Farms and spraying contractors need to spread seed and fertiliser on fields too wet, steep or densely grown for a tractor. The product is a battery-powered multirotor drone with a granule spreader. Two people bring it on a pick-up, fill it from bags and fly it by radio, many short flights a day. It must sense obstacles and follow the ground.

Later in the season the spreader comes off and a separate liquid tank with its own pump goes on. The aircraft must therefore already carry its spray outlets, fed by 6 × 4 mm hose.

It uses two existing 13-cell packs of 48.1 V, 20 Ah and 6.7 kg. Each is 139 mm wide. Its body is 138 mm long, and its head overhangs one end by 51 mm and carries plug and latch.

| Need | Target or limit |
|---|---|
| Yearly volume | 8,000 |
| Payload | 50 kg of granules, from 0.75 kg/l |
| Greatest feed rate | at least 100 kg/min |
| Swath from 3 m height | at least 5 m |
| Total lift against take-off weight | at least 1.8 |
| Loaded hover, a fifth of the charge left | at least 6 min |
| Mass without packs | at most 44 kg |
| Width on the pick-up | at most 1.4 m |
| Filling edge above ground | at most 700 mm |
| Clearance over stubble, standing | at least 80 mm |
| Loaded landing | 0.5 m/s on slippery ground |
| Changing spreader for tank | at most 6 fasteners, hand tools |
| Environment | rain, fertiliser dust, hosing down |

## Design

**What the brief loads**

I budget 36.6 kg without packs, but solid blades and aluminium arms bring my estimate to 39.6 kg. With 13.4 kg of packs and 50 kg of granules, take-off is 103 kg, or 1,010 N. Each of four rotors then hovers at 253 N. I size the structure for 540 N per rotor.

**Lift and yaw**

1. *Four rotors of 1.4 m.* Six rotors of equal total disc area would be 1.14 m across and span about as much, with two more hinges, motors and controllers to fold and seal. Four win, but the aircraft cannot stay up if one fails. So the flight board must keep it inside a mapped field, at most 10 m up and 10 m/s fast, and cut the power of every rotor within 0.2 s of one failing. By then the other three, at peak, can push the empty aircraft to 10 + 0.2 × 1,620 / 53 = 16 m/s. They then run on: at 2,600 rpm and an estimated 0.07 kg·m² each, they still hold 3 × 0.07 × 272² / 2 = 7,800 J. If all of it went into speed, the aircraft would reach √(16² + 2 × 7,800 / 53) = 23 m/s. Thrown at the worst angle from 10 m up, it travels 3 + 65 = 68 m over level ground, or 3 + 89 = 92 m down a 20° slope. The field and a border of 100 m must be kept clear of people; whether farms can do so is to be asked of the buyer. Whether every failure is noticed within 0.2 s is to be tested.
2. *Direct drive.* A hovering rotor needs about 2.1 kW ideally, or 3 kW at 70 % efficiency. At about 1,780 rpm that is 16 N·m. The bought outrunner gives 16.5 N·m rated and 33 N·m peak, so there is no gearbox, but the continuous margin is thin. Gusts can use it up, so each winding needs a temperature sensor that makes the flight board land the aircraft before a motor burns out. This need is missed: an input on the controller's board, a sealed way into its case for the sensor's lead and the temperature at which to land have still to be worked out.
3. *Rotors canted 7° about their arms.* The sideways thrust, 253 × sin 7° × 1.03 m, adds 32 N·m of yaw to the rotor's own 16. Upright rotors would leave this heavy machine slow to turn.
4. *Hub and blades.* The hub teeters ±3.9° on a rubber cushion, so uneven lift bends the shaft less. Blades fold on M8 bolts. At 2,600 rpm a blade of about 0.32 kg, centred 0.29 m out, pulls 6.9 kN. I choose moulded PA6-GF30 over laid-up carbon because 64,000 blades a year are needed. A 13 mm solid section would set with voids, so each blade is moulded over a spar of the same plastic.

**Folding past the legs**

5. *Arms fold sideways.* Folded down, a motor would hang where the leg stands. The hinge is 266 mm along the arm. The front hinges lean a further 14°, so that front and rear arms pass each other.
6. *Pin, gate and lever.* At full thrust the hinge takes 540 N × 0.577 m = 312 N·m. Even alone, over 61 mm between the middles of the knuckle's ears, the 10 mm stainless pin would see 5.1 kN, or 65 MPa in shear. A curved gate closes the knuckle 68 mm outboard. Its lever goes past centre, and a catch holds it.
7. *Arms of 6061 tube, 50 × 2 mm.* Carbon would save about 0.8 kg over four arms, but wet fertiliser would corrode the aluminium castings that clamp it. Stress where the tube leaves its root is 540 × 485 / 3,480 = 75 MPa. At the 25 mm hole for the controller's leads, the notch makes it at least 3 × 540 × 211 / 3,480 = 98 MPa.
8. *Welded stubs, 50 × 4 mm.* For a weld left unaged I allow 120 MPa. Plain bending gives 540 × 795 / 6,160 = 70 MPa; I estimate 116 MPa locally at the weld. With 3 % in hand here and 4 % in the leg frame, both are welded in the T4 temper and only then aged, for 8 h at 175 °C, with no quench to warp them. Both must still be load-tested before release.

**Packs between two castings**

9. *Frame.* One die-casting, drilled differently, serves as nose and tail beam. Each carries two arms and one pack's socket. Sawn 6061 box beams join them, pinned by sleeves. A welded frame would distort at the sockets.
10. *Supply.* Hover draws about 65 to 70 A an arm. Controllers sit on the arms, in finned cases under the rotors. Placed centrally, they would send three motor leads through each hinge instead of two 16 mm² supply leads. Copper busbars in the beams and two tie cables join the packs. The thin supply leads to nose and spreader are fused at the busbars.

**Hopper under the arms**

11. *Two filling necks outboard of the frame.* A central neck would open under the packs. The rotomoulded HDPE hopper holds an estimated 77 l; 50 kg at 0.75 kg/l needs 67. The lids open only 34° before they meet the arms, which lifts their edges by 210 mm; whether a full bag pours through is to be tried.
12. *Module frame and legs.* Hopper, legs and feeder form one module under the aircraft, on four M6 bolts and one power plug. The leg frame is welded 6061 with 50 × 25 × 6 mm cross tubes; the legs are 30 × 2 mm tube.

**Metering and throwing**

13. *Two augers, not a sliding gate.* A gate's flow changes with damp and shaking, while an auger meters by its turns. Each 56 mm auger moves about 0.115 l a turn. At 750 rpm the pair sweeps 173 l/min, or 129 kg/min at 0.75 kg/l, so 100 kg/min needs 77 % filling. One 1.2 N·m gearmotor drives both through 20:40 teeth, giving 1.2 N·m each.
14. *A disc on a fore-and-aft axis.* A flat disc under the hopper would throw at all four legs. This one stands behind the feeder and throws from its open lower half, just ahead of the rear legs. At 750 rpm its 107 mm radius runs at 8.4 m/s. Accelerating 1.67 kg/s takes 1.67 × 8.4 × 0.107 = 1.5 N·m, against 1.6 rated.

**Spray outlets and sensors**

15. A lance with an atomiser folds under each rear arm and hangs down for spraying. The 6 × 4 mm hoses end at shut-off couplings under the tail beam. The nose carries a forward radar, camera and ground radar; the last leans 10° forward to look past the feeder.

**Making 8,000 a year**

- Die-cast A380: beams, hinges, motor housings, controller cases. Bores and seats are machined afterwards.
- Injection-moulded PA6-GF30: housings, feeder, lances, blades. Parts need draft and even walls.
- Sawn and jig-drilled 6061: arms, side beams, legs.
- Stamped: busbars, hangers, lower hub clamps.
- Moulded EPDM and die-cut sponge: seals. Gaskets of 1.5 mm are squeezed to 1 mm.
- Bought: motor stators and magnet rings, gearmotors, atomiser motors, bearings, radars, antennas, sockets and fasteners.

**Assembly and service**

1. Weld and age the leg frame; add the bolted centre frame, hopper and legs.
2. Build the feeder in its trough and bolt it under the hopper, then add the disc unit.
3. Build each arm on the bench with controller and motor.
4. Bolt on the welded and aged stub, bond the knuckle, pin the arm, and thread its harness through hinge and stub.
5. Fit propellers, docks and covers.

Four screws and the motor's plug, itself held by two, release the disc unit. After that, an auger pulls out aft once its steady and end screw are off.

**Check against the brief**

- Volume: processes suit 8,000 a year; not costed.
- Payload: 77 l estimated against 67, less what the granules' slope leaves empty under the low middle, so to be tested by filling; the hopper's hanging points are to be load-tested.
- Feed rate: to be tested; it depends on filling, and leaves the disc motor little torque in hand. Friction on vanes and shroud may use that up, and then a stronger motor is needed.
- Swath: to be tested. Without drag, a grain thrown level at 8.4 m/s flies 6.6 m in 0.78 s, but the disc turns one way, so how evenly it serves both sides is open; the angles at which grains leave have to be worked out.
- Lift: 4 × 540 × cos 7° / 1,010 = 2.1, for 2 s at the motors' peak torque; to be tested. Each pack's 300 A socket then carries 4 × 210 / 2 = 420 A, which its maker must allow.
- Hover: 1,924 Wh × 0.8 at about 13 kW gives 7 min; to be tested, along with the windings' heat, which could end a flight sooner.
- Mass: 36.6 kg budgeted, 39.6 estimated, against 44; met with either, at 20 kg for each carrier.
- Folded width: hinge pins 324 mm from the middle, rear motors 203 mm further out and 68 mm in radius, so 2 × (324 + 203 + 68) = 1.2 m, against 1.4; met.
- Filling edge: 595 mm over the seal, against 700; met.
- Stubble: 95 mm under the disc, about 90 fully loaded, against 80; met.
- Landing: to be tested. I estimate 115 MPa at the leg frame's welds, against 120.
- Module change: four bolts against six, provided that the tank comes on a leg frame of its own; open until the buyer confirms that.
- Weather: gaskets, sealed bearings and lacquered boards; to be tested by hosing. The open motors' windings and magnets need a specified coating.
- Packs: two bodies take 276 of the 276.6 mm between the dock rails; the tolerances have to be worked out.
- Sensing: radars look only ahead and down; stopping distance and ground following are to be tested.
- Many flights a day: fatigue of welds, arm tubes and hubs has to be worked out.

Weak spots are the two weld margins, the motors' continuous torque, the narrow lid opening and the blades. I estimate flutter of a moist blade at about 3,100 rpm, against 2,600 in use, so moist blades must pass a spin test beyond 2,600 rpm before flight. The model still lacks two changes needed before release: the windings' temperature sensors, with the landing they trigger, and a specified coating for the motors' windings and magnets.

design.py (build123d, millimetres) builds the pieces and their assembly, and ends with product, the parts list, where each made piece names the folder of its shop programs. Its other words: bodies: what moves as one, the first standing still; joins: how the copies of a body hold; joints: a tree, each at 0 in the pose drawn; stops: copies that meet at the end of a range; couples: gears, screws, belts and cables; order: each copy with the way it comes from, and how far; show: about six seconds of the product at work; bends: pressed aside as the other moves; limbs: a latch, tab or flap that bends as part of its piece; carries: the load of its use; yearly: how many are made in a year; spec: the ratings, loads, sizes and flows of such a product; drives: what moves each axis; tools: tool points with their payload; balances: it walks, flies, swims or balances; harnesses: wires and cables with their ends, holds and runs, cut to length. Part 1 of 5:

FILE: design.py
from functools import cache
from math import acos, atan2, cos, degrees, hypot, pi, radians, sin, sqrt, tan

from build123d import *

DRAFT = 1.5
GASKET_T, GASKET_GAP = 1.5, 1      # closed-cell sponge, free and fitted
TAP_DRILL = {2.5: 2.05, 3: 2.5, 4: 3.3, 5: 4.2, 6: 5, 8: 6.8, 10: 8.5}

# Centre frame: heights from the arms' roots; the tail is at -y
CORNER_X, CORNER_Y, FRAME_Z = 106, 168, 705
BEAM_HALF, BEAM_WALL, BEAM_INNER, BEAM_WEB, BEAM_FACE, BEAM_PARTING, BEAM_PAD = 33, 3.5, -146, -172, -194, -167, 5
RECESS_X, RECESS_Z, RECESS_BOSS = 84, 28, (56, -12)
SIDE_X, SIDE_W, SIDE_H, SIDE_Y, SIDE_WALL = 112.5, 25, 56, 150, 2
EAR_X, EAR_END, EAR_BOLTS = SIDE_X + SIDE_W / 2, -70, [(y, z) for y in (-79, -138) for z in (19, -19)]
EAR_SEAT, HANDLE_Y, HANDLE_W, HANDLE_SEAM = (12, -SIDE_Y - 7), 166, 31, -10
EAR_T, SLEEVE_D, SLEEVE_PROUD, DOWEL_D, DOWEL_DEEP = 8.4, 12, 3, 9, 2.2
# A flight pack stands 139 across the bay, and its body reaches 138 into it; its head overhangs the dock by 51 more and carries the plug and the latch
PACK_W = 139
DOCK_X, DOCK_BACK, DOCK_FACE, DOCK_TOP, DOCK_WALL, DOCK_SCREW, DOCK_RAIL_X, SKIRT_LEAN = 84, -178.5, -142.3, 56, 2.5, (58, -185), 43, 0.6
STRIKE_T, STRIKE_SCREW, STRIKE_SLOT_X, PIN_BOSS_TOP, SOCKET_TOP = 2.5, (29, -11), 4.5, BEAM_HALF + 5, BEAM_HALF + 14
GUIDE_PIN, BAR_Y, BAR_Z, BAR_T, BAR_SCREW_X, LUG = (31, -160), -163, 15, 5, 7, (32, 6)
ANTENNA, ANTENNA_D, ANTENNA_H, ANTENNA_SCREWS = (156, 166), 36, 126, [(-13, 5), (-13, -5)]
PAYLOAD_HOLE, WEB_HOLE, HOSE_HOLE = (-100, -199), (52, 3), (60, -166)
NOSE_X, NOSE_LONG, NOSE_FLOOR, NOSE_RIM, NOSE_SLOPE, NOSE_WALL = 66, 176, -28, 64, 11, 2.5
TRAY_TAB, TAB_TOP, TRAY_RIM = (40, -9), BEAM_HALF + 3.5, -NOSE_WALL - GASKET_GAP
FLIGHT_Y, FLIGHT_Z, FLIGHT_SIZE, FLIGHT_SCREW = 84, -12, (112, 104), (33, 25)
COMPUTER_HALF = (FLIGHT_SCREW[0] - 5, FLIGHT_SCREW[1] + 5)
FLIGHT_PLUGS = {"motor 1": (47, -16), "motor 2": (-47, -16), "motor 3": (-47, -28), "motor 4": (47, -28), "payload": (-47, -40), "supply": (46, -40),
                "front radar": (14, 40), "terrain radar": (0, -42), "camera": (-2, 45), "right antenna": (50, -6), "left antenna": (-38, -6),
                "tail pack": (-47, 27), "nose pack": (47, 27), "radio": (38, 41)}
COVER_SCREWS, RADAR_SCREW, RADAR_Z, TERRAIN_Y, CAMERA_Y = [(x, y) for x in (37, -37) for y in (16, 160)], 28, 4, 105, 150
RADAR_LEAD, TERRAIN_LEAD, SEAL_DEEP, SENSOR_SCREW = 9, -42, 1.15, 16
TERRAIN_TILT, TERRAIN_DROP, WELL_PLAN, WELL_DEEP = 10, 5, [(24, -57, 6), (24, 10, 6)], 14      # the terrain radar leans forward, so that its beam passes the feeder

# Arms: x outward from the frame's corner, z up; hand 1 folds toward +y
ARM_HEADING, ARM_DIHEDRAL, ARM_CANT = 40.5, 1, 7
TUBE_D, STUB_WALL, ARM_WALL, BOND = 50, 4, 2, 0.25
FLANGE_AT, FLANGE_T, FLANGE_HALF, FLANGE_BOLT = 36, 12, 32, 24
HINGE_AT, ESC_AT, MOTOR_AT = 266, 668, 843
STUB_END, ARM_START, ARM_END, STUB_SCREW, ROOT_SCREW = HINGE_AT - 38, HINGE_AT + 34, MOTOR_AT + 31, -60, 46
PIN_Y, PIN_D, KNUCKLE_HALF, FORK_HALF, BOSS_TOP, SLEEVE_R, NECK_R, SEAT_R = 24, 10, 32, 27, 34, 27.5, 29.8, 34
GATE_AT, GATE_PIN, LEVER_PIN, CATCH_PIN, KEEPER, CATCH_PEG = 68, (-4, -41), (13, 38), (-17.2, 40), (-9.2, 36.5), (-51, 19)
KEEPER_D, KEEPER_H, KEEPER_THROW = 11, 7, 0.8
CATCH_LIP, FOLD, GATE_OPEN, LEVER_OPEN, FRONT_ROLL = -10.5, 131, 118, 161.5, 14      # the front hinges lean, so that their arms fold over the rear ones
HOLDER_T, REAR_HOLDER_AT, FRONT_HOLDER_AT = 16, 313, 368

# Speed controller: x from its middle
ESC_X, ESC_Y, ESC_FLOOR, ESC_TOP, ESC_FINS, ESC_BOARD_Z, ESC_BOARD_T = 62, 30, 28, 54, 61, 43, 2
ESC_RIM, MOUTH_Y, MOUTH_TOP = ESC_FLOOR + GASKET_GAP, 18, 46
ESC_SCREW, ESC_SIDE_SCREW, ESC_PORT_X, ESC_PORT_D, ESC_BOARD = (53, 22), (32, 34), -36, 25, (116, 52)
ESC_PLUGS, LAMP_X, LEAD_Y, LEAD_HOLE_D, SIGNAL_WAY = [(-48, 12), (-48, -12)], -52, 5, 5.8, 7.5
BRIDGE_X, BRIDGE_ROW, MOSFET_H = 22.5, 11, 1.6
PAD_T, PAD_GAP = 0.8, 0.5      # soft thermal pad, free and fitted
PHASE_START, PHASE_W, PHASE_T, PHASE_SCREW, PHASE_HOLE_D = 8, 6, 3, (71, 14), 5.3
HOOD_X, HOOD_SCREW_Z, TONGUE, CLIP_X, KEEL_X, KEEL_UNDER, CLIP_WEB = 74, 27, (67, 87.1), -30, -46, -33.5, 3.5

# Motor and propeller: z from the arm's axis
MOUNT_X, MOUNT_Y, MOUNT_TOP, MOUNT_BOLT_X, MOTOR_BOLT, CAP_SCREW, CHEEK_SCREW = 32, 29.5, 56, 25, (14, 35.5), (16, 29), (9, 8)
MOTOR_R, STATOR_R, STATOR_BORE_R, STACK, YOKE_R, TERMINAL_R = 68, 62, 46, (66, 93), 65.5, 53.2
SHAFT_D, BEARING_D, BEARING_SEAT, BEARING_W, BEARING_Z = 17, 35, 34.98, 10, (60, 84)      # seats N7, for sealed bearings of C3 play
BELL_UNDER, BELL_TOP, YOKE_SCREW, YOKE_T, TEETER_Z, TEETER, TEETER_HALF = 99, 108, (10, 19), 5, 137, 3.9, 30
BLADE_PIVOT, BLADE_Z, ROOT_D, ROOT_T, BLADE_BUSH_D, BLADE_EDGE, CONING = 47, 132, 42, 14, 14, 1, 2.5
CLAMP_LOW, CLAMP_HIGH, CLAMP_T = BLADE_Z - ROOT_T / 2 - 1, BLADE_Z + ROOT_T / 2 + 1, 5
BLADE_ROWS = [(8, 31, 0, 13), (30, 39, 4, 13), (60, 52, 14, 13), (100, 72, 21, 12), (150, 85, 21, 11), (220, 84, 18, 10),
              (320, 74, 14.5, 8.5), (430, 62, 12, 6.5), (540, 49, 10, 4.8), (610, 40, 9, 3.6), (651, 30, 8.5, 2.5)]      # x, chord, pitch, thickness
SPAR_ROWS, SPAR_SHARE, SPAR_HEEL, PARK_REAR, PARK_FRONT, PARK_CLOSE = 9, 0.4, -17, 9, 10, 1
LANCE_PIVOT, LANCE_Z, LANCE_HALF, LANCE_LONG, ATOMISER_LONG, ATOMISER_D, CHEEK_T = -52, -69, 16.5, 215, 68, 66, 3

# Leg frame
LEG_TOP, LEG_SPLAY, LEG_RAKE, LEG_D, LEG_WALL, FOOT_R = (102, 168, 622), 20.5, 18.5, 30, 2, 18.5
LEG_LONG = (LEG_TOP[2] - FOOT_R) / cos(radians(LEG_SPLAY)) / cos(radians(LEG_RAKE))
LEG_START, LEG_END, FOOT_BOLT, SLEEVE, SLEEVE_SCREWS = 22, LEG_LONG - 9, 88, (312, 406), (324, 394)
SOCKET_D, SOCKET_BORE, SOCKET_LONG, SOCKET_EAR, SOCKET_SLIT, PINCH_X, PINCH_BOLTS = 36, LEG_D + 0.1, 62, (28, 8), 2, 22.5, (-54, -28)
RAIL, RAIL_WALL, CROSS_W, CROSS_WALL, CROSS_CORNER, CROSS_X, CROSS_END = 25, 2, 50, 6, 3.5, 122, 126
BRACE_D, BRACE_WALL, BRACE_AT, BRACE_GAP = 25, 1.5, 336.5, 26
RAIL_Z, LOCK_BOLT, HANGER_Y, HANGER_T, HANGER_LOW = LEG_TOP[2] + RAIL / 2, (75, 159), 86, 3, 545

# Hopper: corners (x, y, z) of the bodies that are rounded into its funnel and nose, and the plan of one filling neck
HOPPER_R, NOSE_R, HOPPER_WALL, HOPPER_SHOULDER, HOPPER_RIM, WAIST_Y = 36, 20, 3, 578, 590, 142
HOPPER_FUNNEL = [(262, 208, 428), (284, 96, 419), (104, 72, 303)]
HOPPER_NOSE = [(50, 100, 350), (52, 164, 372), (58, 185, 506), (65, 195.5, 573), (74, 100, 573)]
NECK_PLAN = [(157, -186, 14), (241, -268, 30), (281, -268, HOPPER_R), (503, -114, HOPPER_R), (503, 114, HOPPER_R), (281, 268, HOPPER_R), (241, 268, 30), (157, 186, 14)]
NUT_FLANGE, NUT_BODY = 1.5, {5: 7, 6: 9}      # the rivet nuts' flanges keep hangers and trough off the hopper's wall, which gives
SADDLE_X, SADDLE_Z, GROOVE_X, GROOVE_Z, SENSOR_Y = CROSS_X + HANGER_T + NUT_FLANGE, 526, 23, 484, 0
OUTLET_X, OUTLET_Y, OUTLET_Z, OUTLET_BOLTS, OUTLET_BOLT_Z = 124.5, 112.5, 258, (-96, 0, 96), 276
OUTLET_R, OUTLET_DOME, NECK_DOME = 18, 20, 23
LID_WALL, LID_GAP, LID_Z, LID_HIGH, LID_LOW, LID_HINGE, LID_OPEN, STRAP_OPEN, CATCH_Y = 2.2, 7, 588, 617, 598, (137, 598), 34.2, 30, 66

# Feeder and disc
FEED_Z, FEED_X, FEED_D, FEED_PITCH, FEED_TURNS, FEED_SHAFT_D, FEED_START = 208, 32, 56, 56, 6, 10, -238
TROUGH_Y, TROUGH_RIM, TROUGH_WALL, END_DRAFT = OUTLET_Y + NUT_FLANGE + 3, 270, 3, 0.55
MODULE, WHEEL_TEETH, PINION_TEETH, GEAR_W, GEAR_AT, GEAR_HUB, PINION_BORE = 1.5, 40, 20, 8, 14, 12.6, (8.04, 3.02)
PINION_Y = sqrt((MODULE * (WHEEL_TEETH + PINION_TEETH) / 2) ** 2 - FEED_X ** 2)
CASE_PLAN = [(-70, -38, 36), (70, -38, 36), (70, 28, 30), (18, 54, 18), (-18, 54, 18), (-70, 28, 30)]
CASE_DEEP, CASE_SCREWS, FEED_BEARINGS, FEED_SHAFT_END = 30, [(76, 0), (-76, 0), (0, -44)], (7, 30), 34.6
FEED_JOURNAL, FEED_FLAT, FEED_SEAT, CORED_SEAT = FEED_SHAFT_D - 0.03, 3.5, 18.94, 18.3
FEED_KEYS, FEED_KEY_LONG, FEED_LEAD, STEADY_SCREW = (-130, -80), 36, 1, 75
DISC_Y, DISC_R, SHROUD_R, SHROUD_DEEP, DISC_MOTOR_AT, DISC_MOTOR_LONG, SHROUD_LUGS, SHROUD_LUG_R = -250, 107, 118, 56, 80, 62, (-1, 70, 110, 181), 124
BOX_X, BOX_Y, BOX_DEEP, BOX_UP, BOX_EAR, BOX_BOARD_Z, BOX_SCREW = 44, 28, 20, 34, 50, 5.4, (37, 21)
BOX_PORTS = [(x, y) for y in (12, -12) for x in (-23, 0, 23)]
BOX_USED, BOX_SPARE, BOX_BOARD = (1, 2, 3, 5), (0, 4), (2 * BOX_X - 6, 2 * BOX_Y - 6)      # used: sensor, aircraft, feed motor, disc motor
BOX_KEYS = (-3, -3, 0, 3, -3, 6)      # each port's key; the three 12 V ports are alike
PLUG_D, PLUG_Y, PLUG_MOUTH, PLUG_LONG, PLUG_SOCKET_LONG, PLUG_NECK = 18, -16, -12, 46, 40, (14, 17)

# ---------------------------------------------------------------- features
SIDE = Plane((0, 0, 0), (1, 0, 0), (0, -1, 0))      # sketches in x and z
END = Plane.YZ                                       # sketches in y and z


def level(on, height):
    """The sketch plane at that z, y (SIDE) or x (END)."""
    return on.offset(-height if on is SIDE else height)


def polar(radius, angle, centre=(0, 0)):
    return centre[0] + radius * cos(radians(angle)), centre[1] + radius * sin(radians(angle))


def both(points):
    """An outline from its half at +x."""
    return [*points, *[(-p[0], *p[1:]) for p in reversed(points) if p[0]]]


def four(x, y):
    return [(x, y), (-x, y), (-x, -y), (x, -y)]


def outline(points, radius=0):
    """A face from corners (x, y) or (x, y, radius)."""
    corners, edges = [], []
    for k, p in enumerate(points):
        at, r = Vector(p[:2]), p[2] if len(p) > 2 else radius
        a, b = ((Vector(points[i % len(points)][:2]) - at).normalized() for i in (k - 1, k + 1))
        half = acos(max(-1, a.dot(b))) / 2
        corners.append((at + a * (r / tan(half)), at + (a + b).normalized() * (r / sin(half) - r), at + b * (r / tan(half))) if r else (at,))
    for here, after in zip(corners, corners[1:] + corners[:1]):
        if len(here) == 3:
            edges.append(Edge.make_three_point_arc(*here))
        if (after[0] - here[-1]).length > 1e-6:
            edges.append(Edge.make_line(here[-1], after[0]))
    return Face(Wire(edges))


def pad(points, start, end, radius=0, draft=0, on=Plane.XY, edge=0):
    """An outline extruded from start to end; it narrows by the draft, and its far edge is rounded."""
    face = level(on, start) * outline(points, radius)
    way = level(on, end).origin - level(on, start).origin
    solid = Solid.extrude(face, way)
    if draft:
        walls = [f for f in solid.faces() if abs(f.normal_at().dot(on.z_dir)) < 0.01]
        solid = solid.draft(walls, Plane(level(on, start).origin, z_dir=way), draft)
    return solid.fillet(edge, solid.faces().sort_by(Axis((0, 0, 0), way))[-1].edges()) if edge else solid


def block(x0, x1, y0, y1, start, end, radius=0, draft=0, on=Plane.XY, edge=0):
    return pad([(x0, y0), (x1, y0), (x1, y1), (x0, y1)], start, end, radius, draft, on, edge)


def boss(at, diameter, start, end, draft=0, on=Plane.XY):
    a, b = (level(on, h).from_local_coords(at) for h in (start, end))
    length, plane = abs(end - start), Plane(a, on.x_dir, b - a)
    if draft:
        return Solid.make_cone(diameter / 2, diameter / 2 - length * tan(radians(draft)), length, plane)
    return Solid.make_cylinder(diameter / 2, length, plane)


def rib(a, b, width, start, end, draft=DRAFT, on=Plane.XY):
    a, b = Vector(a), Vector(b)
    across = (b - a).normalized().cross(Vector(0, 0, width / 2))
    return pad([tuple(p)[:2] for p in (a + across, b + across, b - across, a - across)], start, end, 0, draft, on)


def turned(profile, about=Axis.Z):
    """A profile of (radius, z) revolved about z, or of (x, radius) about x."""
    return Solid.revolve((SIDE if about == Axis.Z else Plane.XY) * outline(profile), 360, about)


def between(x0, x1, parting=0, reach=300):
    """The room between two faces across x that lean in, above and below the parting."""
    lean = lambda h: h * tan(radians(DRAFT))
    reach = min(reach, (x1 - x0) / lean(2.2))
    return pad([(x0, parting), (x0 + lean(reach), parting - reach), (x1 - lean(reach), parting - reach), (x1, parting),
                (x1 - lean(reach), parting + reach), (x0 + lean(reach), parting + reach)], -400, 400, on=SIDE)


def cut(*solids):
    add([s for part in solids for s in part.solids()], mode=Mode.SUBTRACT)


def join(*solids):
    add([s for part in solids for s in part.solids()])


def hole(at, along, d, depth, tap=0, ream=False):
    """A drilled hole, full size to that depth; tap: the depth of its thread."""
    return {"at": tuple(at), "along": tuple(along), "d": d, "depth": depth, "tap": tap, "ream": ream}


def drill(holes):
    tools = []
    for h in holes:
        r = h["d"] / 2
        core = TAP_DRILL[h["d"]] / 2 if h["tap"] else r
        thread = [(r, h["tap"]), (core, h["tap"])] if h["tap"] else []
        tools.append(Plane(h["at"], z_dir=h["along"]) * turned([(0, -0.5), (r, -0.5), *thread, (core, h["depth"]), (0, h["depth"] + 0.6 * core)]))
    cut(*tools)


def grown(points, by):
    """An anticlockwise outline of (x, y, radius), moved outward."""
    out = []
    for k, (x, y, r) in enumerate(points):
        a, b = (Vector(x, y) - Vector(points[k - 1][:2])).normalized(), (Vector(points[(k + 1) % len(points)][:2]) - Vector(x, y)).normalized()
        shift = (a + b).cross(Vector(0, 0, by / (1 + a.dot(b))))
        out.append((x + shift.X, y + shift.Y, r + by * (1 if a.cross(b).Z > 0 else -1)))
    return out


def seat(at, out=(0, 0, 1)):
    """Where a fastener bears, and the way that its head points."""
    return Plane(tuple(at), z_dir=tuple(out)).location


def mouths(holes):
    return [seat(h["at"], -Vector(h["along"])) for h in holes]


def point(frame, *at):
    return [round(v, 3) for v in (frame * Pos(*at)).position]


def heading(frame, *along):
    return [round(v, 6) for v in (frame * Pos(*along)).position - frame.position]


def mirrored(solid, about=Plane.YZ):
    return solid, solid.mirror(about)


def split_pad(points, half, radius=0, draft=DRAFT, on=Plane.XY, edge=0):
    """An outline extruded to both sides of the parting."""
    return [pad(points, 0, s * half, radius, draft, on, edge) for s in (1, -1)]


def split_boss(at, diameter, half, draft=DRAFT, on=Plane.XY):
    return [boss(at, diameter, 0, s * half, draft, on) for s in (1, -1)]


def u_way(radius, reach, lean=1):
    """A half-round seat about the origin, whose sides lean open as far as reach."""
    apex = -radius / sin(radians(lean))
    return both([(0, apex, radius), ((reach - apex) * tan(radians(lean)), reach)])


def flared(diameter, start, end, draft=0.6, at=(0, 0), on=Plane.XY):
    """A cored bore, to size at start and wider toward its mouth."""
    return boss(at, diameter + 2 * abs(end - start) * tan(radians(draft)), end, start, draft, on)


def ring(bore, outside, start, end, on=Plane.XY):
    with BuildPart() as part:
        with BuildSketch(level(on, start)):
            Circle(outside / 2)
            Circle(bore / 2, mode=Mode.SUBTRACT)
        extrude(amount=start - end if on is SIDE else end - start)
    return part.part


def gasket(outer, inner):
    """Drawn free, from z = 0; it sticks to one face, and the other squeezes it by a third."""
    with BuildPart() as part:
        join(pad(outer, 0, GASKET_T))
        cut(pad(inner, 0, GASKET_T))
    return part.part


def box_tube(wide, high, wall, half, on, holes, corner=0):
    with BuildPart() as part:
        with BuildSketch(on):
            RectangleRounded(wide, high, corner or wall + 0.5)
            RectangleRounded(wide - 2 * wall, high - 2 * wall, 0.5, mode=Mode.SUBTRACT)
        extrude(amount=half, both=True)
        drill(holes)
    return part.part


def round_tube(outside, wall, start, end, on, holes):
    with BuildPart() as part:
        join(ring(outside - 2 * wall, outside, start, end, on))
        drill(holes)
    return part.part


# ---------------------------------------------------------------- places
HERE, HALF_TURN = Location(), Rot(0, 0, 180)
CORNERS = [(1, -1), (-1, -1), (-1, 1), (1, 1)]      # motors 1 to 4
HANDS = [-sx * sy for sx, sy in CORNERS]
TAIL, NOSE_END = ENDS = [Pos(0, 0, FRAME_Z), Pos(0, 0, FRAME_Z) * HALF_TURN]
NOSE = Pos(0, -BEAM_FACE, FRAME_Z)
SKIRT = Pos(0, BEAM_INNER + 0.6, BEAM_HALF) * Rot(90 + SKIRT_LEAN, 0, 0)      # the back of a dock's skirt: z into the beam, y up
RIM = Pos(0, 0, NOSE_RIM) * Rot(-NOSE_SLOPE, 0, 0)
TERRAIN = Pos(0, TERRAIN_Y, NOSE_FLOOR - TERRAIN_DROP) * Rot(TERRAIN_TILT, 0, 0)
POSTS = [Pos(s * ANTENNA[0], ANTENNA[1], FRAME_Z + BEAM_HALF) * Rot(0, 0, 90 - 90 * s) for s in (1, -1)]
STUBS = [Pos(sx * CORNER_X, sy * CORNER_Y, FRAME_Z) * Rot(0, 0, sy * (90 - sx * (90 - ARM_HEADING))) * Rot(0, -ARM_DIHEDRAL, 0) for sx, sy in CORNERS]
ARMS = [stub * Rot(hand * ARM_CANT, 0, 0) for stub, hand in zip(STUBS, HANDS)]
ROLLED = [arm * Rot(hand * FRONT_ROLL * (sy > 0), 0, 0) for arm, hand, (_, sy) in zip(ARMS, HANDS, CORNERS)]
HINGES, ESCS, MOTORS = ([arm * Pos(x, 0, 0) for arm in arms] for arms, x in ((ROLLED, HINGE_AT), (ARMS, ESC_AT), (ARMS, MOTOR_AT)))
PIVOTS = [at * Pos(0, hand * PIN_Y, 0) for at, hand in zip(HINGES, HANDS)]
ROOTS = [at * Rot(90 - 90 * hand, 0, 0) for at, hand in zip(HINGES, HANDS)]
GATES = [at * Pos(GATE_AT, 0, 0) * Rot(0, 0, 90 - 90 * hand) for at, hand in zip(HINGES, HANDS)]
HOLDERS = [arm * Pos(x, 0, 0) * Rot(0, 0, 90 - 90 * hand) for arm, hand, x in zip(ARMS, HANDS, [REAR_HOLDER_AT] * 2 + [FRONT_HOLDER_AT] * 2)]
ROTORS = [at * Rot(0, 0, hand * park) for at, hand, park in zip(MOTORS, HANDS, [PARK_REAR] * 2 + [PARK_FRONT] * 2)]
BLADES = [Pos(0, s * BLADE_PIVOT, BLADE_Z) * Rot(0, 0, 180 + s * PARK_CLOSE) for s in (1, -1)]
LANCES = [at * Pos(0, 0, LANCE_Z) for at in MOTORS[:2]]
ATOMISERS = [at * Pos(-LANCE_LONG, 0, 0) * Rot(90 + 110 * hand, 0, 0) for at, hand in zip(LANCES, HANDS)]
LEGS = [Pos(sx * LEG_TOP[0], sy * LEG_TOP[1], LEG_TOP[2]) * Rot(0, -sx * LEG_SPLAY, 0) * Rot(0, 0, 90 + 90 * sy) * Rot(-LEG_RAKE, 0, 0) * Pos(0, 0, -LEG_LONG) for sx, sy in CORNERS]
BRACE = Pos(0, 0, BRACE_AT) * Rot(LEG_RAKE, 0, 0)      # on a leg: y runs along the brace
BRACE_X, BRACE_Y, BRACE_Z = point(LEGS[3], 0, 0, BRACE_AT)
SIDES = [HERE, HALF_TURN]
GEARBOX = Plane((0, TROUGH_Y, FEED_Z), (-1, 0, 0), (0, 1, 0)).location      # z forward, y up
FEEDS = [GEARBOX * Pos(s * FEED_X, 0, 0) for s in (1, -1)]
FEED_MOTOR = GEARBOX * Pos(0, PINION_Y, CASE_DEEP + 3)
DISC = Plane((0, DISC_Y, FEED_Z), (1, 0, 0), (0, -1, 0)).location      # z aft, y up
BOX_LEAN = degrees(atan2(HOPPER_NOSE[2][1] - HOPPER_NOSE[1][1], HOPPER_NOSE[2][2] - HOPPER_NOSE[1][2]))
BOX = Pos(0, -HOPPER_NOSE[1][1], HOPPER_NOSE[1][2]) * Rot(90 + BOX_LEAN, 0, 0) * Pos(0, BOX_UP, NOSE_R + NUT_FLANGE)
LID_PLAN = grown(NECK_PLAN, LID_GAP + LID_WALL)
LID_SLOPE = degrees(atan2(LID_HIGH - LID_LOW, LID_PLAN[3][0] - LID_PLAN[0][0]))
LID_TOP = Pos(LID_PLAN[3][0], 0, LID_LOW) * Rot(0, LID_SLOPE, 0)      # on the lid's outer edge
CATCHES = [LID_TOP * Pos(0, s * CATCH_Y, 0) for s in (1, -1)]
CATCH_SCREWS, STUD_LEAN, STRAP_STRETCH = (-33, -21), 33, 2
STUDS = [Pos(NECK_PLAN[3][0] - HOPPER_R, s * CATCH_Y, HOPPER_SHOULDER) * Rot(0, 90 + STUD_LEAN, 0) * Pos(0, 0, HOPPER_R) for s in (1, -1)]      # x down the hopper's wall


# ---------------------------------------------------------------- centre frame
BEAM_PADS = [TAIL.inverse() * stub for stub in STUBS[:2]]
BEAM_HOLES = [
    *[hole(point(at, FLANGE_AT, y, z), heading(at, -1, 0, 0), 6, 16, 13) for at in BEAM_PADS for y, z in four(FLANGE_BOLT, FLANGE_BOLT)],
    *[h for s in (1, -1) for y, z in EAR_BOLTS for h in (hole((s * EAR_X, y, z), (s, 0, 0), DOWEL_D, DOWEL_DEEP + 0.8, ream=True), hole((s * (EAR_X + EAR_T), y, z), (-s, 0, 0), 6.2, EAR_T + 1))],
    *[hole((s * CORNER_X, -HANDLE_Y, BEAM_HALF + BEAM_PAD), (0, 0, -1), 6, 14, 12) for s in (1, -1)],
    *[hole((s * LOCK_BOLT[0], -LOCK_BOLT[1], -BEAM_HALF - BEAM_PAD), (0, 0, 1), 6, 14, 12) for s in (1, -1)],
    *[hole((s * DOCK_SCREW[0], DOCK_SCREW[1], BEAM_HALF), (0, 0, -1), 4, 8.5, 7) for s in (1, -1)],
    *[hole((s * GUIDE_PIN[0], GUIDE_PIN[1], PIN_BOSS_TOP), (0, 0, -1), 5, 12.5, 11) for s in (1, -1)]]
TAIL_HOLES = BEAM_HOLES + [*[hole((*at, -BEAM_HALF), (0, 0, 1), 10, 6) for at in (PAYLOAD_HOLE, HOSE_HOLE, (-HOSE_HOLE[0], HOSE_HOLE[1]))],
                           *[hole((s * RECESS_BOSS[0], BEAM_FACE, RECESS_BOSS[1]), (0, 1, 0), 5, 15, 12) for s in (1, -1)]]
NOSE_HOLES = BEAM_HOLES + [*[hole((s * x, BEAM_FACE, z), (0, 1, 0), d, 24) for s in (1, -1) for (x, z), d in ((WEB_HOLE, 14), (RECESS_BOSS, 5.5))],
                           *[hole((s * TRAY_TAB[0], BEAM_FACE - TRAY_TAB[1], BEAM_HALF), (0, 0, -1), 4, 8.5, 7) for s in (1, -1)],
                           *[hole((s * (ANTENNA[0] + x), y - ANTENNA[1], BEAM_HALF), (0, 0, -1), 3, 6, 4.8) for s in (1, -1) for x, y in ANTENNA_SCREWS]]


def end_beam_core():
    """The room for busbars and cables, and its windows into the arms."""
    with BuildPart() as room:      # open toward the battery bay
        join(pad(both([(87, BEAM_WEB), (90, -204.5), (170, -225), (170, -140)]), -BEAM_HALF, BEAM_HALF))
        add(block(-175, 175, BEAM_WALL - BEAM_HALF, BEAM_HALF - BEAM_WALL, BEAM_INNER + 1, -230, 0, 0.7, SIDE), mode=Mode.INTERSECT)
        cut(*[at * pad([(FLANGE_AT - 9, 40), (FLANGE_AT - 9, 19), (FLANGE_AT - 5, 15), (FLANGE_AT - 5, -15), (FLANGE_AT - 9, -19), (FLANGE_AT - 9, -40), (140, -40), (140, 40)], -70, 70, on=SIDE) for at in BEAM_PADS])
    return [room.part, *mirrored(block(117, 146, -14, 14, -215, -170, 8, 1, SIDE)), *mirrored(block(EAR_X - 2.4, EAR_X + 11.4, -25.9, 25.9, -215, BEAM_INNER - 14, 1.2, 1, SIDE))]


@cache
def end_beam_casting():
    """One die casting closes the frame at both ends; each carries two arms."""
    rim = both([(RECESS_X - 6, -RECESS_Z, 2), (RECESS_X, 6 - RECESS_Z, 2), (RECESS_X, RECESS_Z - 6, 2), (RECESS_X - 6, RECESS_Z, 2)])
    with BuildSketch() as cells:
        Polygon(*[p[:2] for p in rim], align=None)
        for x, z, angle in [(0, -13, 0), (0, 14, 0), (-28, 0, 90), (28, 0, 90), *[(x, 0, a) for x in (-56, 0, 56) for a in (45, -45)]]:
            with Locations((x, z)):
                Rectangle(200, 1.9, angle, mode=Mode.SUBTRACT)
    with BuildPart() as recess:
        join(pad(grown(rim, 0.8), -216, BEAM_FACE + 3, draft=1, on=SIDE))
        join(*[pad([tuple(edge @ 0)[:2] for edge in cell.outer_wire().order_edges()], BEAM_FACE + 3, BEAM_WEB - 3, 1.8, DRAFT, SIDE) for cell in cells.faces()])
        cut(*[boss((s * RECESS_BOSS[0], RECESS_BOSS[1]), 10, BEAM_WEB - 2, BEAM_FACE, DRAFT, SIDE) for s in (1, -1)])
    with BuildPart() as part:
        join(pad(both([(78, BEAM_FACE, 10), (90, -210, 5), (114, -216), (152.5, BEAM_PARTING - 4), (152.5, BEAM_PARTING + 3), (131, BEAM_INNER)]), -BEAM_HALF, BEAM_HALF))
        cut(*[at * block(FLANGE_AT, 90, -60, 60, -60, 60) for at in BEAM_PADS], *end_beam_core(), recess.part)
        cut(block(-16, 16, 20, 40, BEAM_INNER + 1, BEAM_WEB, 0, 1, SIDE))
        join(*mirrored(block(EAR_X - 1.3, EAR_X + 5.8, -30.5, 30.5, BEAM_INNER - 14, EAR_END, 0, 0.6, SIDE)))
        join(*[r for z in {z for _, z in EAR_BOLTS} for r in mirrored(block(EAR_X + 2, EAR_X + EAR_T, z - 5.5, z + 5.5, BEAM_INNER - 14, EAR_END, 3, 0.6, SIDE))])
        join(*[web for s in (1, -1) for web in mirrored(block(EAR_X - 1.7, EAR_X + 6.3, s * 24.5, s * 31.5, -191, BEAM_INNER - 14, 0, 0.6, SIDE))])
        cut(*end_beam_core()[3:])
        join(*mirrored(block(CORNER_X - 20, CORNER_X + 20, -HANDLE_Y - 22, BEAM_INNER - 1, BEAM_HALF, BEAM_HALF + BEAM_PAD, 15, 10)))
        join(*mirrored(block(LOCK_BOLT[0] - 8, LOCK_BOLT[0] + 46, -LOCK_BOLT[1] - 10, BEAM_INNER - 3, -BEAM_HALF, -BEAM_HALF - BEAM_PAD, 6, 10)))
        join(*mirrored(boss(GUIDE_PIN, 11, BEAM_HALF, PIN_BOSS_TOP, 3)))
    return part.part


def end_beam(holes):
    with BuildPart() as part:
        join(end_beam_casting())
        cut(*mirrored(block(EAR_X - EAR_SEAT[0], EAR_X, EAR_SEAT[1], EAR_END + 20, -40, 40, 5.99)))      # milled seats of the side beams
        drill(holes)
    return part.part


def make_tail_beam():
    return end_beam(TAIL_HOLES)


def make_nose_beam():
    return end_beam(NOSE_HOLES)


SIDE_HOLES = [h for s in (1, -1) for y, z in EAR_BOLTS for h in (hole((SIDE_W / 2, s * y, z), (-1, 0, 0), DOWEL_D, 5, ream=True), hole((-SIDE_W / 2, s * y, z), (1, 0, 0), SLEEVE_D + 0.2, 4))]


def make_side_beam():
    return box_tube(SIDE_W, SIDE_H, SIDE_WALL, SIDE_Y, SIDE, SIDE_HOLES)


SLEEVE_BORE, SLEEVE_SHOULDER, SLEEVE_TIP = 6.2, SIDE_WALL - SIDE_W - SLEEVE_PROUD, -SIDE_W - SLEEVE_PROUD - DOWEL_DEEP
SLEEVE_NOSE = [(DOWEL_D / 2 - 0.42, SLEEVE_TIP), (DOWEL_D / 2 - 0.02, SLEEVE_TIP + 0.4), (DOWEL_D / 2 - 0.02, SLEEVE_SHOULDER), (SLEEVE_D / 2, SLEEVE_SHOULDER)]


def make_dowel_sleeve():      # its shoulder clamps a side beam's outer wall to the ear, and its nose pins the two together
    with BuildPart() as part:
        join(turned([(SLEEVE_BORE / 2, SLEEVE_TIP), *SLEEVE_NOSE, (SLEEVE_D / 2, 0), (SLEEVE_BORE / 2, 0)]))
    return part.part


HANDLE_TOP = [(186, -12, 0), (38, 97, 60), (-128, 52, 70), (-181, 34, 17), (-183, -12, 0)]
HANDLE_UNDER = [(-230, 13), (-150, 13, 30), (-118, 27, 60), (30, 66, 30), (118, 0), (230, 0)]


def handle_arch(inset):
    points = grown([*HANDLE_TOP], -inset)
    arch = (pad([(y, z, r if r > inset else 0) for y, z, r in points], -30, 30, on=END) & between(inset - HANDLE_W / 2 - 2, HANDLE_W / 2 + 2 - inset, -20)).solid()
    return arch.fillet(12 - inset, [e for e in arch.edges() if abs(e.center().X) > 5 and e.center().Z > -5])


def under_handle():
    return pad([*HANDLE_UNDER, (230, -60), (-230, -60)], -60, 60, on=END)


def handle_hollow():
    with BuildPart() as room:      # ribbed channel, open underneath
        join(handle_arch(3))
        cut(*[rib((-20, y), (20, y), 3, z + 8, z - 45, 0.6) for y, z in ((-120, 52), (-70, 65), (-20, 79), (30, 88), (80, 62), (120, 34))])
        cut(*[b for s in (1, -1) for b in (boss((0, s * HANDLE_Y), 18.4, 50, -20, 1), rib((0, s * HANDLE_Y), (0, s * 200), 12 if s > 0 else 3.6, 50, -20, 1))])
    return room.part


def make_handle():
    with BuildPart() as part:
        join(handle_arch(0))
        cut(block(-30, 30, HANDLE_SEAM - 0.6, HANDLE_SEAM + 0.6, 0, 120).cut(handle_arch(0.5)))
        cut(handle_hollow())
        cut(under_handle())
        join(boss((0, -HANDLE_Y), 16.8, 14, 0, 1))
        cut(*[flared(11, 4, 60, 1, (0, s * HANDLE_Y)) for s in (1, -1)], *[flared(6.6, -1, 5, 1, (0, s * HANDLE_Y)) for s in (1, -1)])
    return part.part


def dock_body(inset):
    """Its top is the seat of the pack's head; the ramp leads the pack in."""
    top, face = DOCK_TOP - inset, DOCK_FACE - 1.24 * inset
    section = [(-200, BEAM_HALF), (face, BEAM_HALF), (face - 0.04 * inset, BEAM_HALF + 6), (face - 16, top), (-200, top)]
    return (block(inset - DOCK_X, DOCK_X - inset, DOCK_BACK + inset, -120, BEAM_HALF, top, 4.5 - inset, 1, edge=3 - inset) & pad(section, -100, 100, on=END)).solid()


def dock_hollow():
    with BuildPart() as room:      # ribs under the seat
        join(dock_body(DOCK_WALL))
        cut(*[rib((s * x, DOCK_BACK), (s * x, DOCK_FACE), 2.6, DOCK_TOP, BEAM_HALF, 0.6) for s in (1, -1) for x in (39.2, 53, PACK_W / 2 - 3)])
    return room.part


def skirt_openings():
    """The window of the strike plate, and the holes of its screws."""
    x, _, z = point(SKIRT, *STRIKE_SCREW, 0)
    ways = [block(-11, 11, z - 6, BEAM_HALF + 1, DOCK_FACE, BEAM_INNER, 1, 1, SIDE), *mirrored(boss((x, z), 3.5, DOCK_FACE, BEAM_INNER, 1, SIDE))]
    return [way.cut(SKIRT * block(-50, 50, -50, 50, 0, 5)) for way in ways]


def make_battery_dock():
    """Covers the busbars, leads a pack down its two rails and carries it."""
    with BuildPart() as part:
        join(dock_body(0))
        cut(dock_hollow())
        join(block(4 - DOCK_X, DOCK_X - 4, BEAM_INNER, -120, BEAM_HALF, -BEAM_HALF, 0, DRAFT).cut(SKIRT * block(-99, 99, -99, 9, 0, 5), block(-99, 99, DOCK_FACE, 0, -99, 99)))
        join(*mirrored(block(DOCK_SCREW[0] - 9, DOCK_SCREW[0] + 9, DOCK_SCREW[1] - 6, DOCK_BACK + 1.5, BEAM_HALF, BEAM_HALF + 3, 1, 3)))
        join(*mirrored(block(DOCK_RAIL_X - 8, DOCK_RAIL_X + 8, 2 - BEAM_HALF, 3, DOCK_FACE, DOCK_FACE + 4, 7.5, 5, SIDE)))
        cut(*mirrored(block(DOCK_RAIL_X - 5.8, DOCK_RAIL_X + 5.8, 4.2 - BEAM_HALF, 0.8, DOCK_FACE + 4, DOCK_FACE, 5.3, 3, SIDE)))
        cut(block(-38.8, 38.8, DOCK_BACK + 2.2, -130, DOCK_TOP + 1, BEAM_HALF, 2, 1), *skirt_openings())
        cut(*mirrored(boss(DOCK_SCREW, 4.5, BEAM_HALF, BEAM_HALF + 3)))
    return part.part


STRIKE_OUTLINE = both([(STRIKE_SCREW[0] + 6, STRIKE_SCREW[1] - 7.5, 2), (STRIKE_SCREW[0] + 6, -BEAM_WALL - 0.1, 2)])
STRIKE_SLOTS = [((s * STRIKE_SLOT_X, STRIKE_SCREW[1] - 1.5), (s * STRIKE_SLOT_X, STRIKE_SCREW[1] + 1.5), 4) for s in (1, -1)]      # from, to, width
STRIKE_HOLES = [hole((s * STRIKE_SCREW[0], STRIKE_SCREW[1], 0), (0, 0, 1), 3, STRIKE_T + 3, STRIKE_T + 1.5) for s in (1, -1)]


def make_strike_plate():
    """The pack's latch hooks into its two slots; its upper edge bears under the beam's wall."""
    with BuildPart() as part:
        join(pad(STRIKE_OUTLINE, 0, STRIKE_T))
        with BuildSketch():
            for start, stop, width in STRIKE_SLOTS:
                SlotCenterPoint((Vector(start) + Vector(stop)) / 2, stop, width)
        extrude(amount=STRIKE_T, mode=Mode.SUBTRACT)
        drill(STRIKE_HOLES)
    return part.part


def make_guide_pin():
    """Screwed through the socket into the beam; it finds the pack before the blades do, and takes its tilt."""
    with BuildPart() as part:
        join(turned([(0, -17), (2, -17), (2.5, -16.5), (2.5, 0), (4.5, 0), (4.5, 12), (3, 16), (0, 16)]))
        cut(hexagon(4, 12, 16))
    return part.part


def make_battery_socket():
    """Six power blades and two for data. Its flange roofs the beam's slot, and a fin parts the poles."""
    with BuildPart() as part:
        join(block(-38, 38, BEAM_WEB - 0.8, BEAM_INNER + 0.5, BEAM_HALF, SOCKET_TOP, 3), block(-14, 14, -170, BAR_Y, -27, BEAM_HALF), block(-14, 14, BAR_Y, BAR_Y + 11, -1.5, 1.5))
        join(*[block(x - 0.8, x + 0.8, -166, -151, SOCKET_TOP, SOCKET_TOP + 11) for x in (-22, -17, -12, -3, 3, 12, 17, 22)])
        cut(*mirrored(boss(GUIDE_PIN, 5.3, 0, 60)), *mirrored(boss(GUIDE_PIN, 11.2, 0, PIN_BOSS_TOP)), *[boss(at, 5, BAR_Y, BAR_Y - 6, on=SIDE) for at in four(BAR_SCREW_X, BAR_Z)])
    return part.part


BAR_OUTLINE = [(x, y, 3) for x, y in four(LUG[0] + 8, 12)]
BAR_HOLES = [hole((x, y, BAR_T), (0, 0, -1), 5, BAR_T + 4, BAR_T + 2) for x, y in four(*LUG)]


def make_busbar():
    with BuildPart() as part:
        join(pad(BAR_OUTLINE, 0, BAR_T))
        cut(*mirrored(boss((BAR_SCREW_X, 0), 5.5, 0, BAR_T)))
        drill(BAR_HOLES)
    return part.part


FUSE_LEAD = (21, 0, 4)


def make_fuse_holder():
    with BuildPart() as part:
        join(block(-5, 7, -4.8, 4.8, 0, 1, 2), block(6, FUSE_LEAD[0], -4.5, 4.5, 0, 8, 1))
        cut(boss((0, 0), 5.3, 0, 1))
    return part.part


BASE_FLOOR, ANTENNA_LOCK = 5, hole((20.9, 0, 14), (-1, 0, 0), 3.4, 4)


def make_antenna_base(raw=False):
    with BuildPart() as part:
        join(turned([(0, 0), (20.5, 0), (21, 18), (25, 18), (24.95, 21), (ANTENNA_D / 2 + 0.3, 21), (ANTENNA_D / 2 + 0.12, BASE_FLOOR), (0, BASE_FLOOR)]))
        cut(*[boss(at, 3.4, 0, BASE_FLOOR) for at in ANTENNA_SCREWS], boss((8, 0), 8, 0, BASE_FLOOR))
        if not raw:
            drill([ANTENNA_LOCK])
    return part.part


def make_antenna():
    with BuildPart() as part:
        join(boss((0, 0), ANTENNA_D, BASE_FLOOR, BASE_FLOOR + ANTENNA_H))
        fillet(part.edges().sort_by(Axis.Z)[-1], 2.5)
        cut(boss((0, 0), ANTENNA_D - 2, BASE_FLOOR, BASE_FLOOR + 4), boss(ANTENNA_LOCK["at"][1:], 3, ANTENNA_D / 2 - 7, ANTENNA_D / 2, on=END))
    return part.part


def nose_plan(inset=0):
    return grown([(-NOSE_X, 0, 5), (NOSE_X, 0, 5), (NOSE_X, NOSE_LONG - 30, 40), (NOSE_X - 20, NOSE_LONG, 12), (20 - NOSE_X, NOSE_LONG, 12), (-NOSE_X, NOSE_LONG - 30, 40)], -inset)


def over_rim():
    return RIM * block(-200, 200, -100, 300, TRAY_RIM, 200)


COVER_SEATS = [RIM * Pos(x, y, 0) for x, y in COVER_SCREWS]
TRAY_HOLES = [hole(point(at, 0, 0, TRAY_RIM), heading(at, 0, 0, -1), 2.3, 8.5) for at in COVER_SEATS] + [hole((s * TRAY_TAB[0], TRAY_TAB[1], TAB_TOP), (0, 0, -1), 4.5, 5) for s in (1, -1)]
TRAY_HOLES += [hole(point(TERRAIN, x, y, 0), heading(TERRAIN, 0, 0, 1), d, NOSE_WALL + 1) for x, y, d in ((-SENSOR_SCREW, 0, 4.5), (SENSOR_SCREW, 0, 4.5), (0, TERRAIN_LEAD, 10))]
TRAY_REAR = [((s * x, z), d) for s in (1, -1) for (x, z), d in ((RECESS_BOSS, 5.5), (WEB_HOLE, 14))]
TRAY_FRONT = [((RADAR_SCREW, RADAR_Z), 4.5), ((-RADAR_SCREW, RADAR_Z), 4.5), ((0, RADAR_Z + RADAR_LEAD), 10)]


def terrain_well(inset):
    """Sunk into the tray's floor; its sloping bottom carries the terrain radar, and ends in a flat for the gate."""
    well = Pos(0, TERRAIN_Y, 0) * pad(grown(both(WELL_PLAN), -inset), NOSE_FLOOR + NOSE_WALL, NOSE_FLOOR - WELL_DEEP + inset, draft=DRAFT)
    return well.cut(TERRAIN * block(-50, 50, -90, 50, inset, -50))


def make_nose_tray(raw=False):
    floor = NOSE_FLOOR + NOSE_WALL
    with BuildPart() as part:
        join(pad(nose_plan(), NOSE_RIM + 1, NOSE_FLOOR, draft=0.6, edge=3))
        join(block(-61, 61, NOSE_FLOOR + 5, TAB_TOP + 2, 2, 0, 3, 3, SIDE), block(-36, 36, RADAR_Z - 16, RADAR_Z + 22, NOSE_LONG - 2, NOSE_LONG, 3, 3, SIDE))
        join(*mirrored(block(TRAY_TAB[0] - 20, TRAY_TAB[0] + 8, BEAM_HALF - 0.02, TAB_TOP + 0.1, 2, TRAY_TAB[1] - 6, 1, 0.55, SIDE)))
        join(terrain_well(0))
        cut(pad(nose_plan(NOSE_WALL), NOSE_RIM + 1, floor, draft=0.6), terrain_well(NOSE_WALL))
        join(*[boss((x, FLIGHT_Y + y), 7, floor, FLIGHT_Z, 1) for x, y in four(*FLIGHT_SCREW)])
        join(*[boss(tuple(point(at, 0, 0, TRAY_RIM - 5)[:2]), 6.8, floor, NOSE_RIM, 0.5) for at in COVER_SEATS])
        join(*[rib(tuple(at.position)[:2], (at.position.X, 1.2 if at.position.Y < FLIGHT_Y else NOSE_LONG - 1.2), 2.8, floor, NOSE_RIM, 0.5) for at in COVER_SEATS])
        cut(over_rim(), *[boss((x, FLIGHT_Y + y), 2.4, FLIGHT_Z, floor, 0.5) for x, y in four(*FLIGHT_SCREW)])
        cut(*[boss(at, d, -1, 4, on=SIDE) for at, d in TRAY_REAR], *[boss(at, d, NOSE_LONG + 1, NOSE_LONG - 4, on=SIDE) for at, d in TRAY_FRONT])
        cut(*[boss((x, CAMERA_Y), d, NOSE_FLOOR, floor) for x, d in ((-SENSOR_SCREW, 4.5), (SENSOR_SCREW, 4.5), (0, 10))])
        if not raw:
            drill(TRAY_HOLES)
    return part.part


def rim_plan(inset):
    """The tray's outline on its sloping rim."""
    return grown([(x, 0.6 + y * (1 / cos(radians(NOSE_SLOPE)) - 0.8 / NOSE_LONG), r) for x, y, r in nose_plan()], -inset)


TRAY_GASKET = rim_plan(0), rim_plan(3.2)


def make_tray_gasket():
    return gasket(*TRAY_GASKET)


def make_tray_lid():
    """Shuts the flight board in, under the red cover with its open arches."""
    with BuildPart() as part:
        join(pad(rim_plan(0), -NOSE_WALL, 0, draft=2), *[rib((x, 8), (x, NOSE_LONG - 38), 2, -NOSE_WALL, -10, 1) for x in (NOSE_X - 5, 5 - NOSE_X)],
             *[rib((5 - NOSE_X, y), (NOSE_X - 5, y), 2, -NOSE_WALL, -8, 1) for y in (26, NOSE_LONG - 42)])
        join(*[boss(at, 6.5, -NOSE_WALL, TRAY_RIM, 3) for at in COVER_SCREWS])
        cut(*[boss(at, 3.2, TRAY_RIM, 0) for at in COVER_SCREWS])
    return part.part


COVER_ROWS = [(0, NOSE_X, 27), (45, NOSE_X, 31), (100, NOSE_X, 30), (145, NOSE_X - 1, 22), (180, NOSE_X - 20, 9)]      # y, half width, height

def canopy(inset):
    arches = []
    for y, half, high in COVER_ROWS:
        y += inset * ((y == 0) - (y == COVER_ROWS[-1][0]))
        arch = Edge.make_three_point_arc((1.5 * inset - half - 2, y, -2), (0, y, high - inset), (half + 2 - 1.5 * inset, y, -2))
        arches.append(Wire([arch, Edge.make_line(arch @ 1, arch @ 0)]))
    ends = pad([(inset + 0.2, -inset / 2), (179.5 - inset, -inset / 2), (170 - inset, 40), (inset + 3, 40)], -90, 90, on=END)
    return Solid.make_loft(arches) & ends


def canopy_hollow():
    with BuildPart() as room:
        join(canopy(2))
        cut(*[flared(10, -2, 35, DRAFT, at) for at in COVER_SCREWS])
        join(*mirrored((pad([(4, -1), (13, 16, 4), (36, 12, 4), (48, -1)], -2, 6, on=SIDE) & pad([(-1, -2), (6, -2), (6, 18), (0.5, 18)], 0, 50, on=END)).solid()))
    return room.part


def make_nose_cover():
    with BuildPart() as part:
        join(canopy(0))
        cut(canopy_hollow())
        cut(*[flared(6.4, 2, 35, DRAFT, at) for at in COVER_SCREWS], *[boss(at, 3.2, -1, 3) for at in COVER_SCREWS])
    return part.part


def board(size, thickness, holes, hole_d=3.2):
    with BuildPart() as part:
        with BuildSketch():
            Rectangle(*size)
            with Locations(*holes):
                Circle(hole_d / 2, mode=Mode.SUBTRACT)
        extrude(amount=thickness)
    return part.part


def make_flight_board():
    return board(FLIGHT_SIZE, 1.6, four(*FLIGHT_SCREW))


def make_computer_case():      # screens the processor and the inertial sensors
    x, y = COMPUTER_HALF
    with BuildPart() as part:
        join(block(-x, x, -y, y, 0.5, 12, 4, 2, edge=1.5), *[block(a - 7, a + 7, b - 4, b + 4, 0.5, 3, 3, 3) & block(-x - 9, x + 9, -y, y, 0, 3) for a, b in four(*FLIGHT_SCREW)])
        join(*[boss(at, 6.5, 0, 1) for at in four(*FLIGHT_SCREW)], *[rib((a, 5 - y), (a, y - 5), 2.2, 12, 18, 3) for a in range(-21, 22, 7)])
        cut(block(2 - x, x - 2, 2 - y, y - 2, 0, 10, 2, 2), *[boss(at, 3.4, 0, 3) for at in four(*FLIGHT_SCREW)])
    return part.part


def seal_groove(on):
    """For the O-ring 12 x 1.5 round a sensor's lead."""
    return on * ring(11.8, 16, 0, -SEAL_DEEP)


SENSOR_SEALS = [seat((0, 0, RADAR_LEAD), (0, -1, 0)), seat((0, TERRAIN_LEAD, 0)), HERE]
SENSORS = [NOSE * Pos(0, NOSE_LONG, RADAR_Z), NOSE * TERRAIN, NOSE * Pos(0, CAMERA_Y, NOSE_FLOOR)]


def make_front_radar():
    with BuildPart() as part:
        join(block(-52, 52, -34, 24, 0, 34, 12, 3, SIDE, 8))
        cut(*mirrored(boss((RADAR_SCREW, 0), 4, 0, 9, on=SIDE)), seal_groove(SENSOR_SEALS[0]))
    return part.part


def make_terrain_radar():
    with BuildPart() as part:
        join(block(-36, 36, -53, 26, 0, -20, 10, 3, edge=5))
        cut(*mirrored(boss((SENSOR_SCREW, 0), 4, 0, -9)), seal_groove(SENSOR_SEALS[1]))
    return part.part


def make_camera():
    with BuildPart() as part:
        join(block(-22, 22, -16, 16, 0, -34, 6, edge=4), boss((0, -21), 18, 16, 23, on=SIDE))
        cut(*mirrored(boss((SENSOR_SCREW, 0), 4, 0, -9)), seal_groove(SENSOR_SEALS[2]))
    return part.part


def make_payload_grommet():
    with BuildPart() as part:
        join(turned([(2.8, -1.5), (6.5, -1.5, 1), (6.5, 0), (5.1, 0), (5.1, 4.2), (5.8, 4.2), (4.8, 6), (2.8, 6)]))
    return part.part


def make_payload_socket():
    """On the platform's lead; x from its mouth."""
    r = PLUG_D / 2
    with BuildPart() as part:
        join(turned([(-PLUG_SOCKET_LONG, 0), (-PLUG_SOCKET_LONG, 4.5), (-30, 7), (-14, 7.5), (-14, r), (0, r), (0, 6), (-9, 6), (-9, 0)], Axis.X))
    return part.part


def make_hose_coupling():      # an elbow whose mouth looks aft, over the cross tube
    with BuildPart() as part:
        join(turned([(0, -19), (6, -19, 3), (6, -5), (6.8, -5), (6.8, 0), (5, 0), (5, 3.9), (5.4, 3.9), (4.8, 5), (0, 5)]), boss((0, -12), 11, 0, -22, on=SIDE))
        cut(boss((0, 0), 4, 5, -14), boss((0, -12), 3.6, 0, -22, on=SIDE), boss((0, -12), 7, -10, -22, on=SIDE))
    return part.part


def make_payload_plug():
    r = PLUG_D / 2
    with BuildPart() as part:
        join(turned([(-9, 0), (-9, 5.5), (-8.5, 6), (0, 6), (0, r), (PLUG_LONG - 8, r), (PLUG_LONG, 5), (PLUG_LONG, 0)], Axis.X))
        cut(ring(PLUG_D - 3, PLUG_D + 1, *PLUG_NECK, END))
    return part.part


# ---------------------------------------------------------------- arm hinge
FLANGE_OUTLINE = [(x, y, 7) for x, y in four(FLANGE_HALF, FLANGE_HALF)]
FLANGE_HOLES = [hole((x, y, FLANGE_T), (0, 0, -1), 6.6, FLANGE_T + 1) for x, y in four(FLANGE_BOLT, FLANGE_BOLT)]


def make_stub_flange():
    with BuildPart() as part:
        join(pad(FLANGE_OUTLINE, 0, FLANGE_T))
        cut(boss((0, 0), TUBE_D + 0.4, 0, FLANGE_T))
        drill(FLANGE_HOLES)
    return part.part


STUB_HOLES = [hole((HINGE_AT + STUB_SCREW, s * TUBE_D / 2, 0), (0, -s, 0), 4, 7.5, 6) for s in (1, -1)]


def make_stub_tube():
    return round_tube(TUBE_D, STUB_WALL, FLANGE_AT + 1, STUB_END, END, STUB_HOLES)


def make_arm_grommet():      # closes the arm's root and grips its harness
    r = TUBE_D / 2 - STUB_WALL
    with BuildPart() as part:
        join(turned([(0, 7.2), (0, r + 0.2), (10, r + 0.2), (10, r - 3), (3, r - 3.5), (3, 10.2), (10, 9.7), (10, 7.2)], Axis.X))
    return part.part


def knuckle_holes(hand):
    return [hole((0, hand * PIN_Y, BOSS_TOP), (0, 0, -1), PIN_D, 2 * BOSS_TOP + 3, ream=True),
            hole((GATE_AT + 12, hand * GATE_PIN[0], GATE_PIN[1]), (-1, 0, 0), 5, 27, ream=True),
            hole((GATE_AT, hand * KEEPER[0], KEEPER[1]), (0, 0, -1), 5, 18, 16),
            *[hole((STUB_SCREW, s * 28.5, 0), (0, -s, 0), 4.5, 6) for s in (1, -1)]]


def knuckle_back(inset):
    """The rounded back, which tapers toward the stub."""
    r = 42 - inset
    return Pos(0, 7, 0) * turned([(-50, 0), (-50, r - 5), (-22, r, 20), (70, r), (70, 0)], Axis.X).fuse(block(-50, 70, 0, 70, -50, 50))


def knuckle_channel():
    """What the side core forms: the channel that the arm swings out of, and its half-round seat."""
    return [(block(-35.3, 54.3, -FORK_HALF - 1.8, FORK_HALF + 1.8, 70, -28.5, 4, 0.6, SIDE) & knuckle_back(3.6)).solid(),
            Pos(0, 0.12, 0) * Rot(-90, 0, 0) * pad(u_way(SLEEVE_R + 0.15, 70), 50, 90, on=END)]
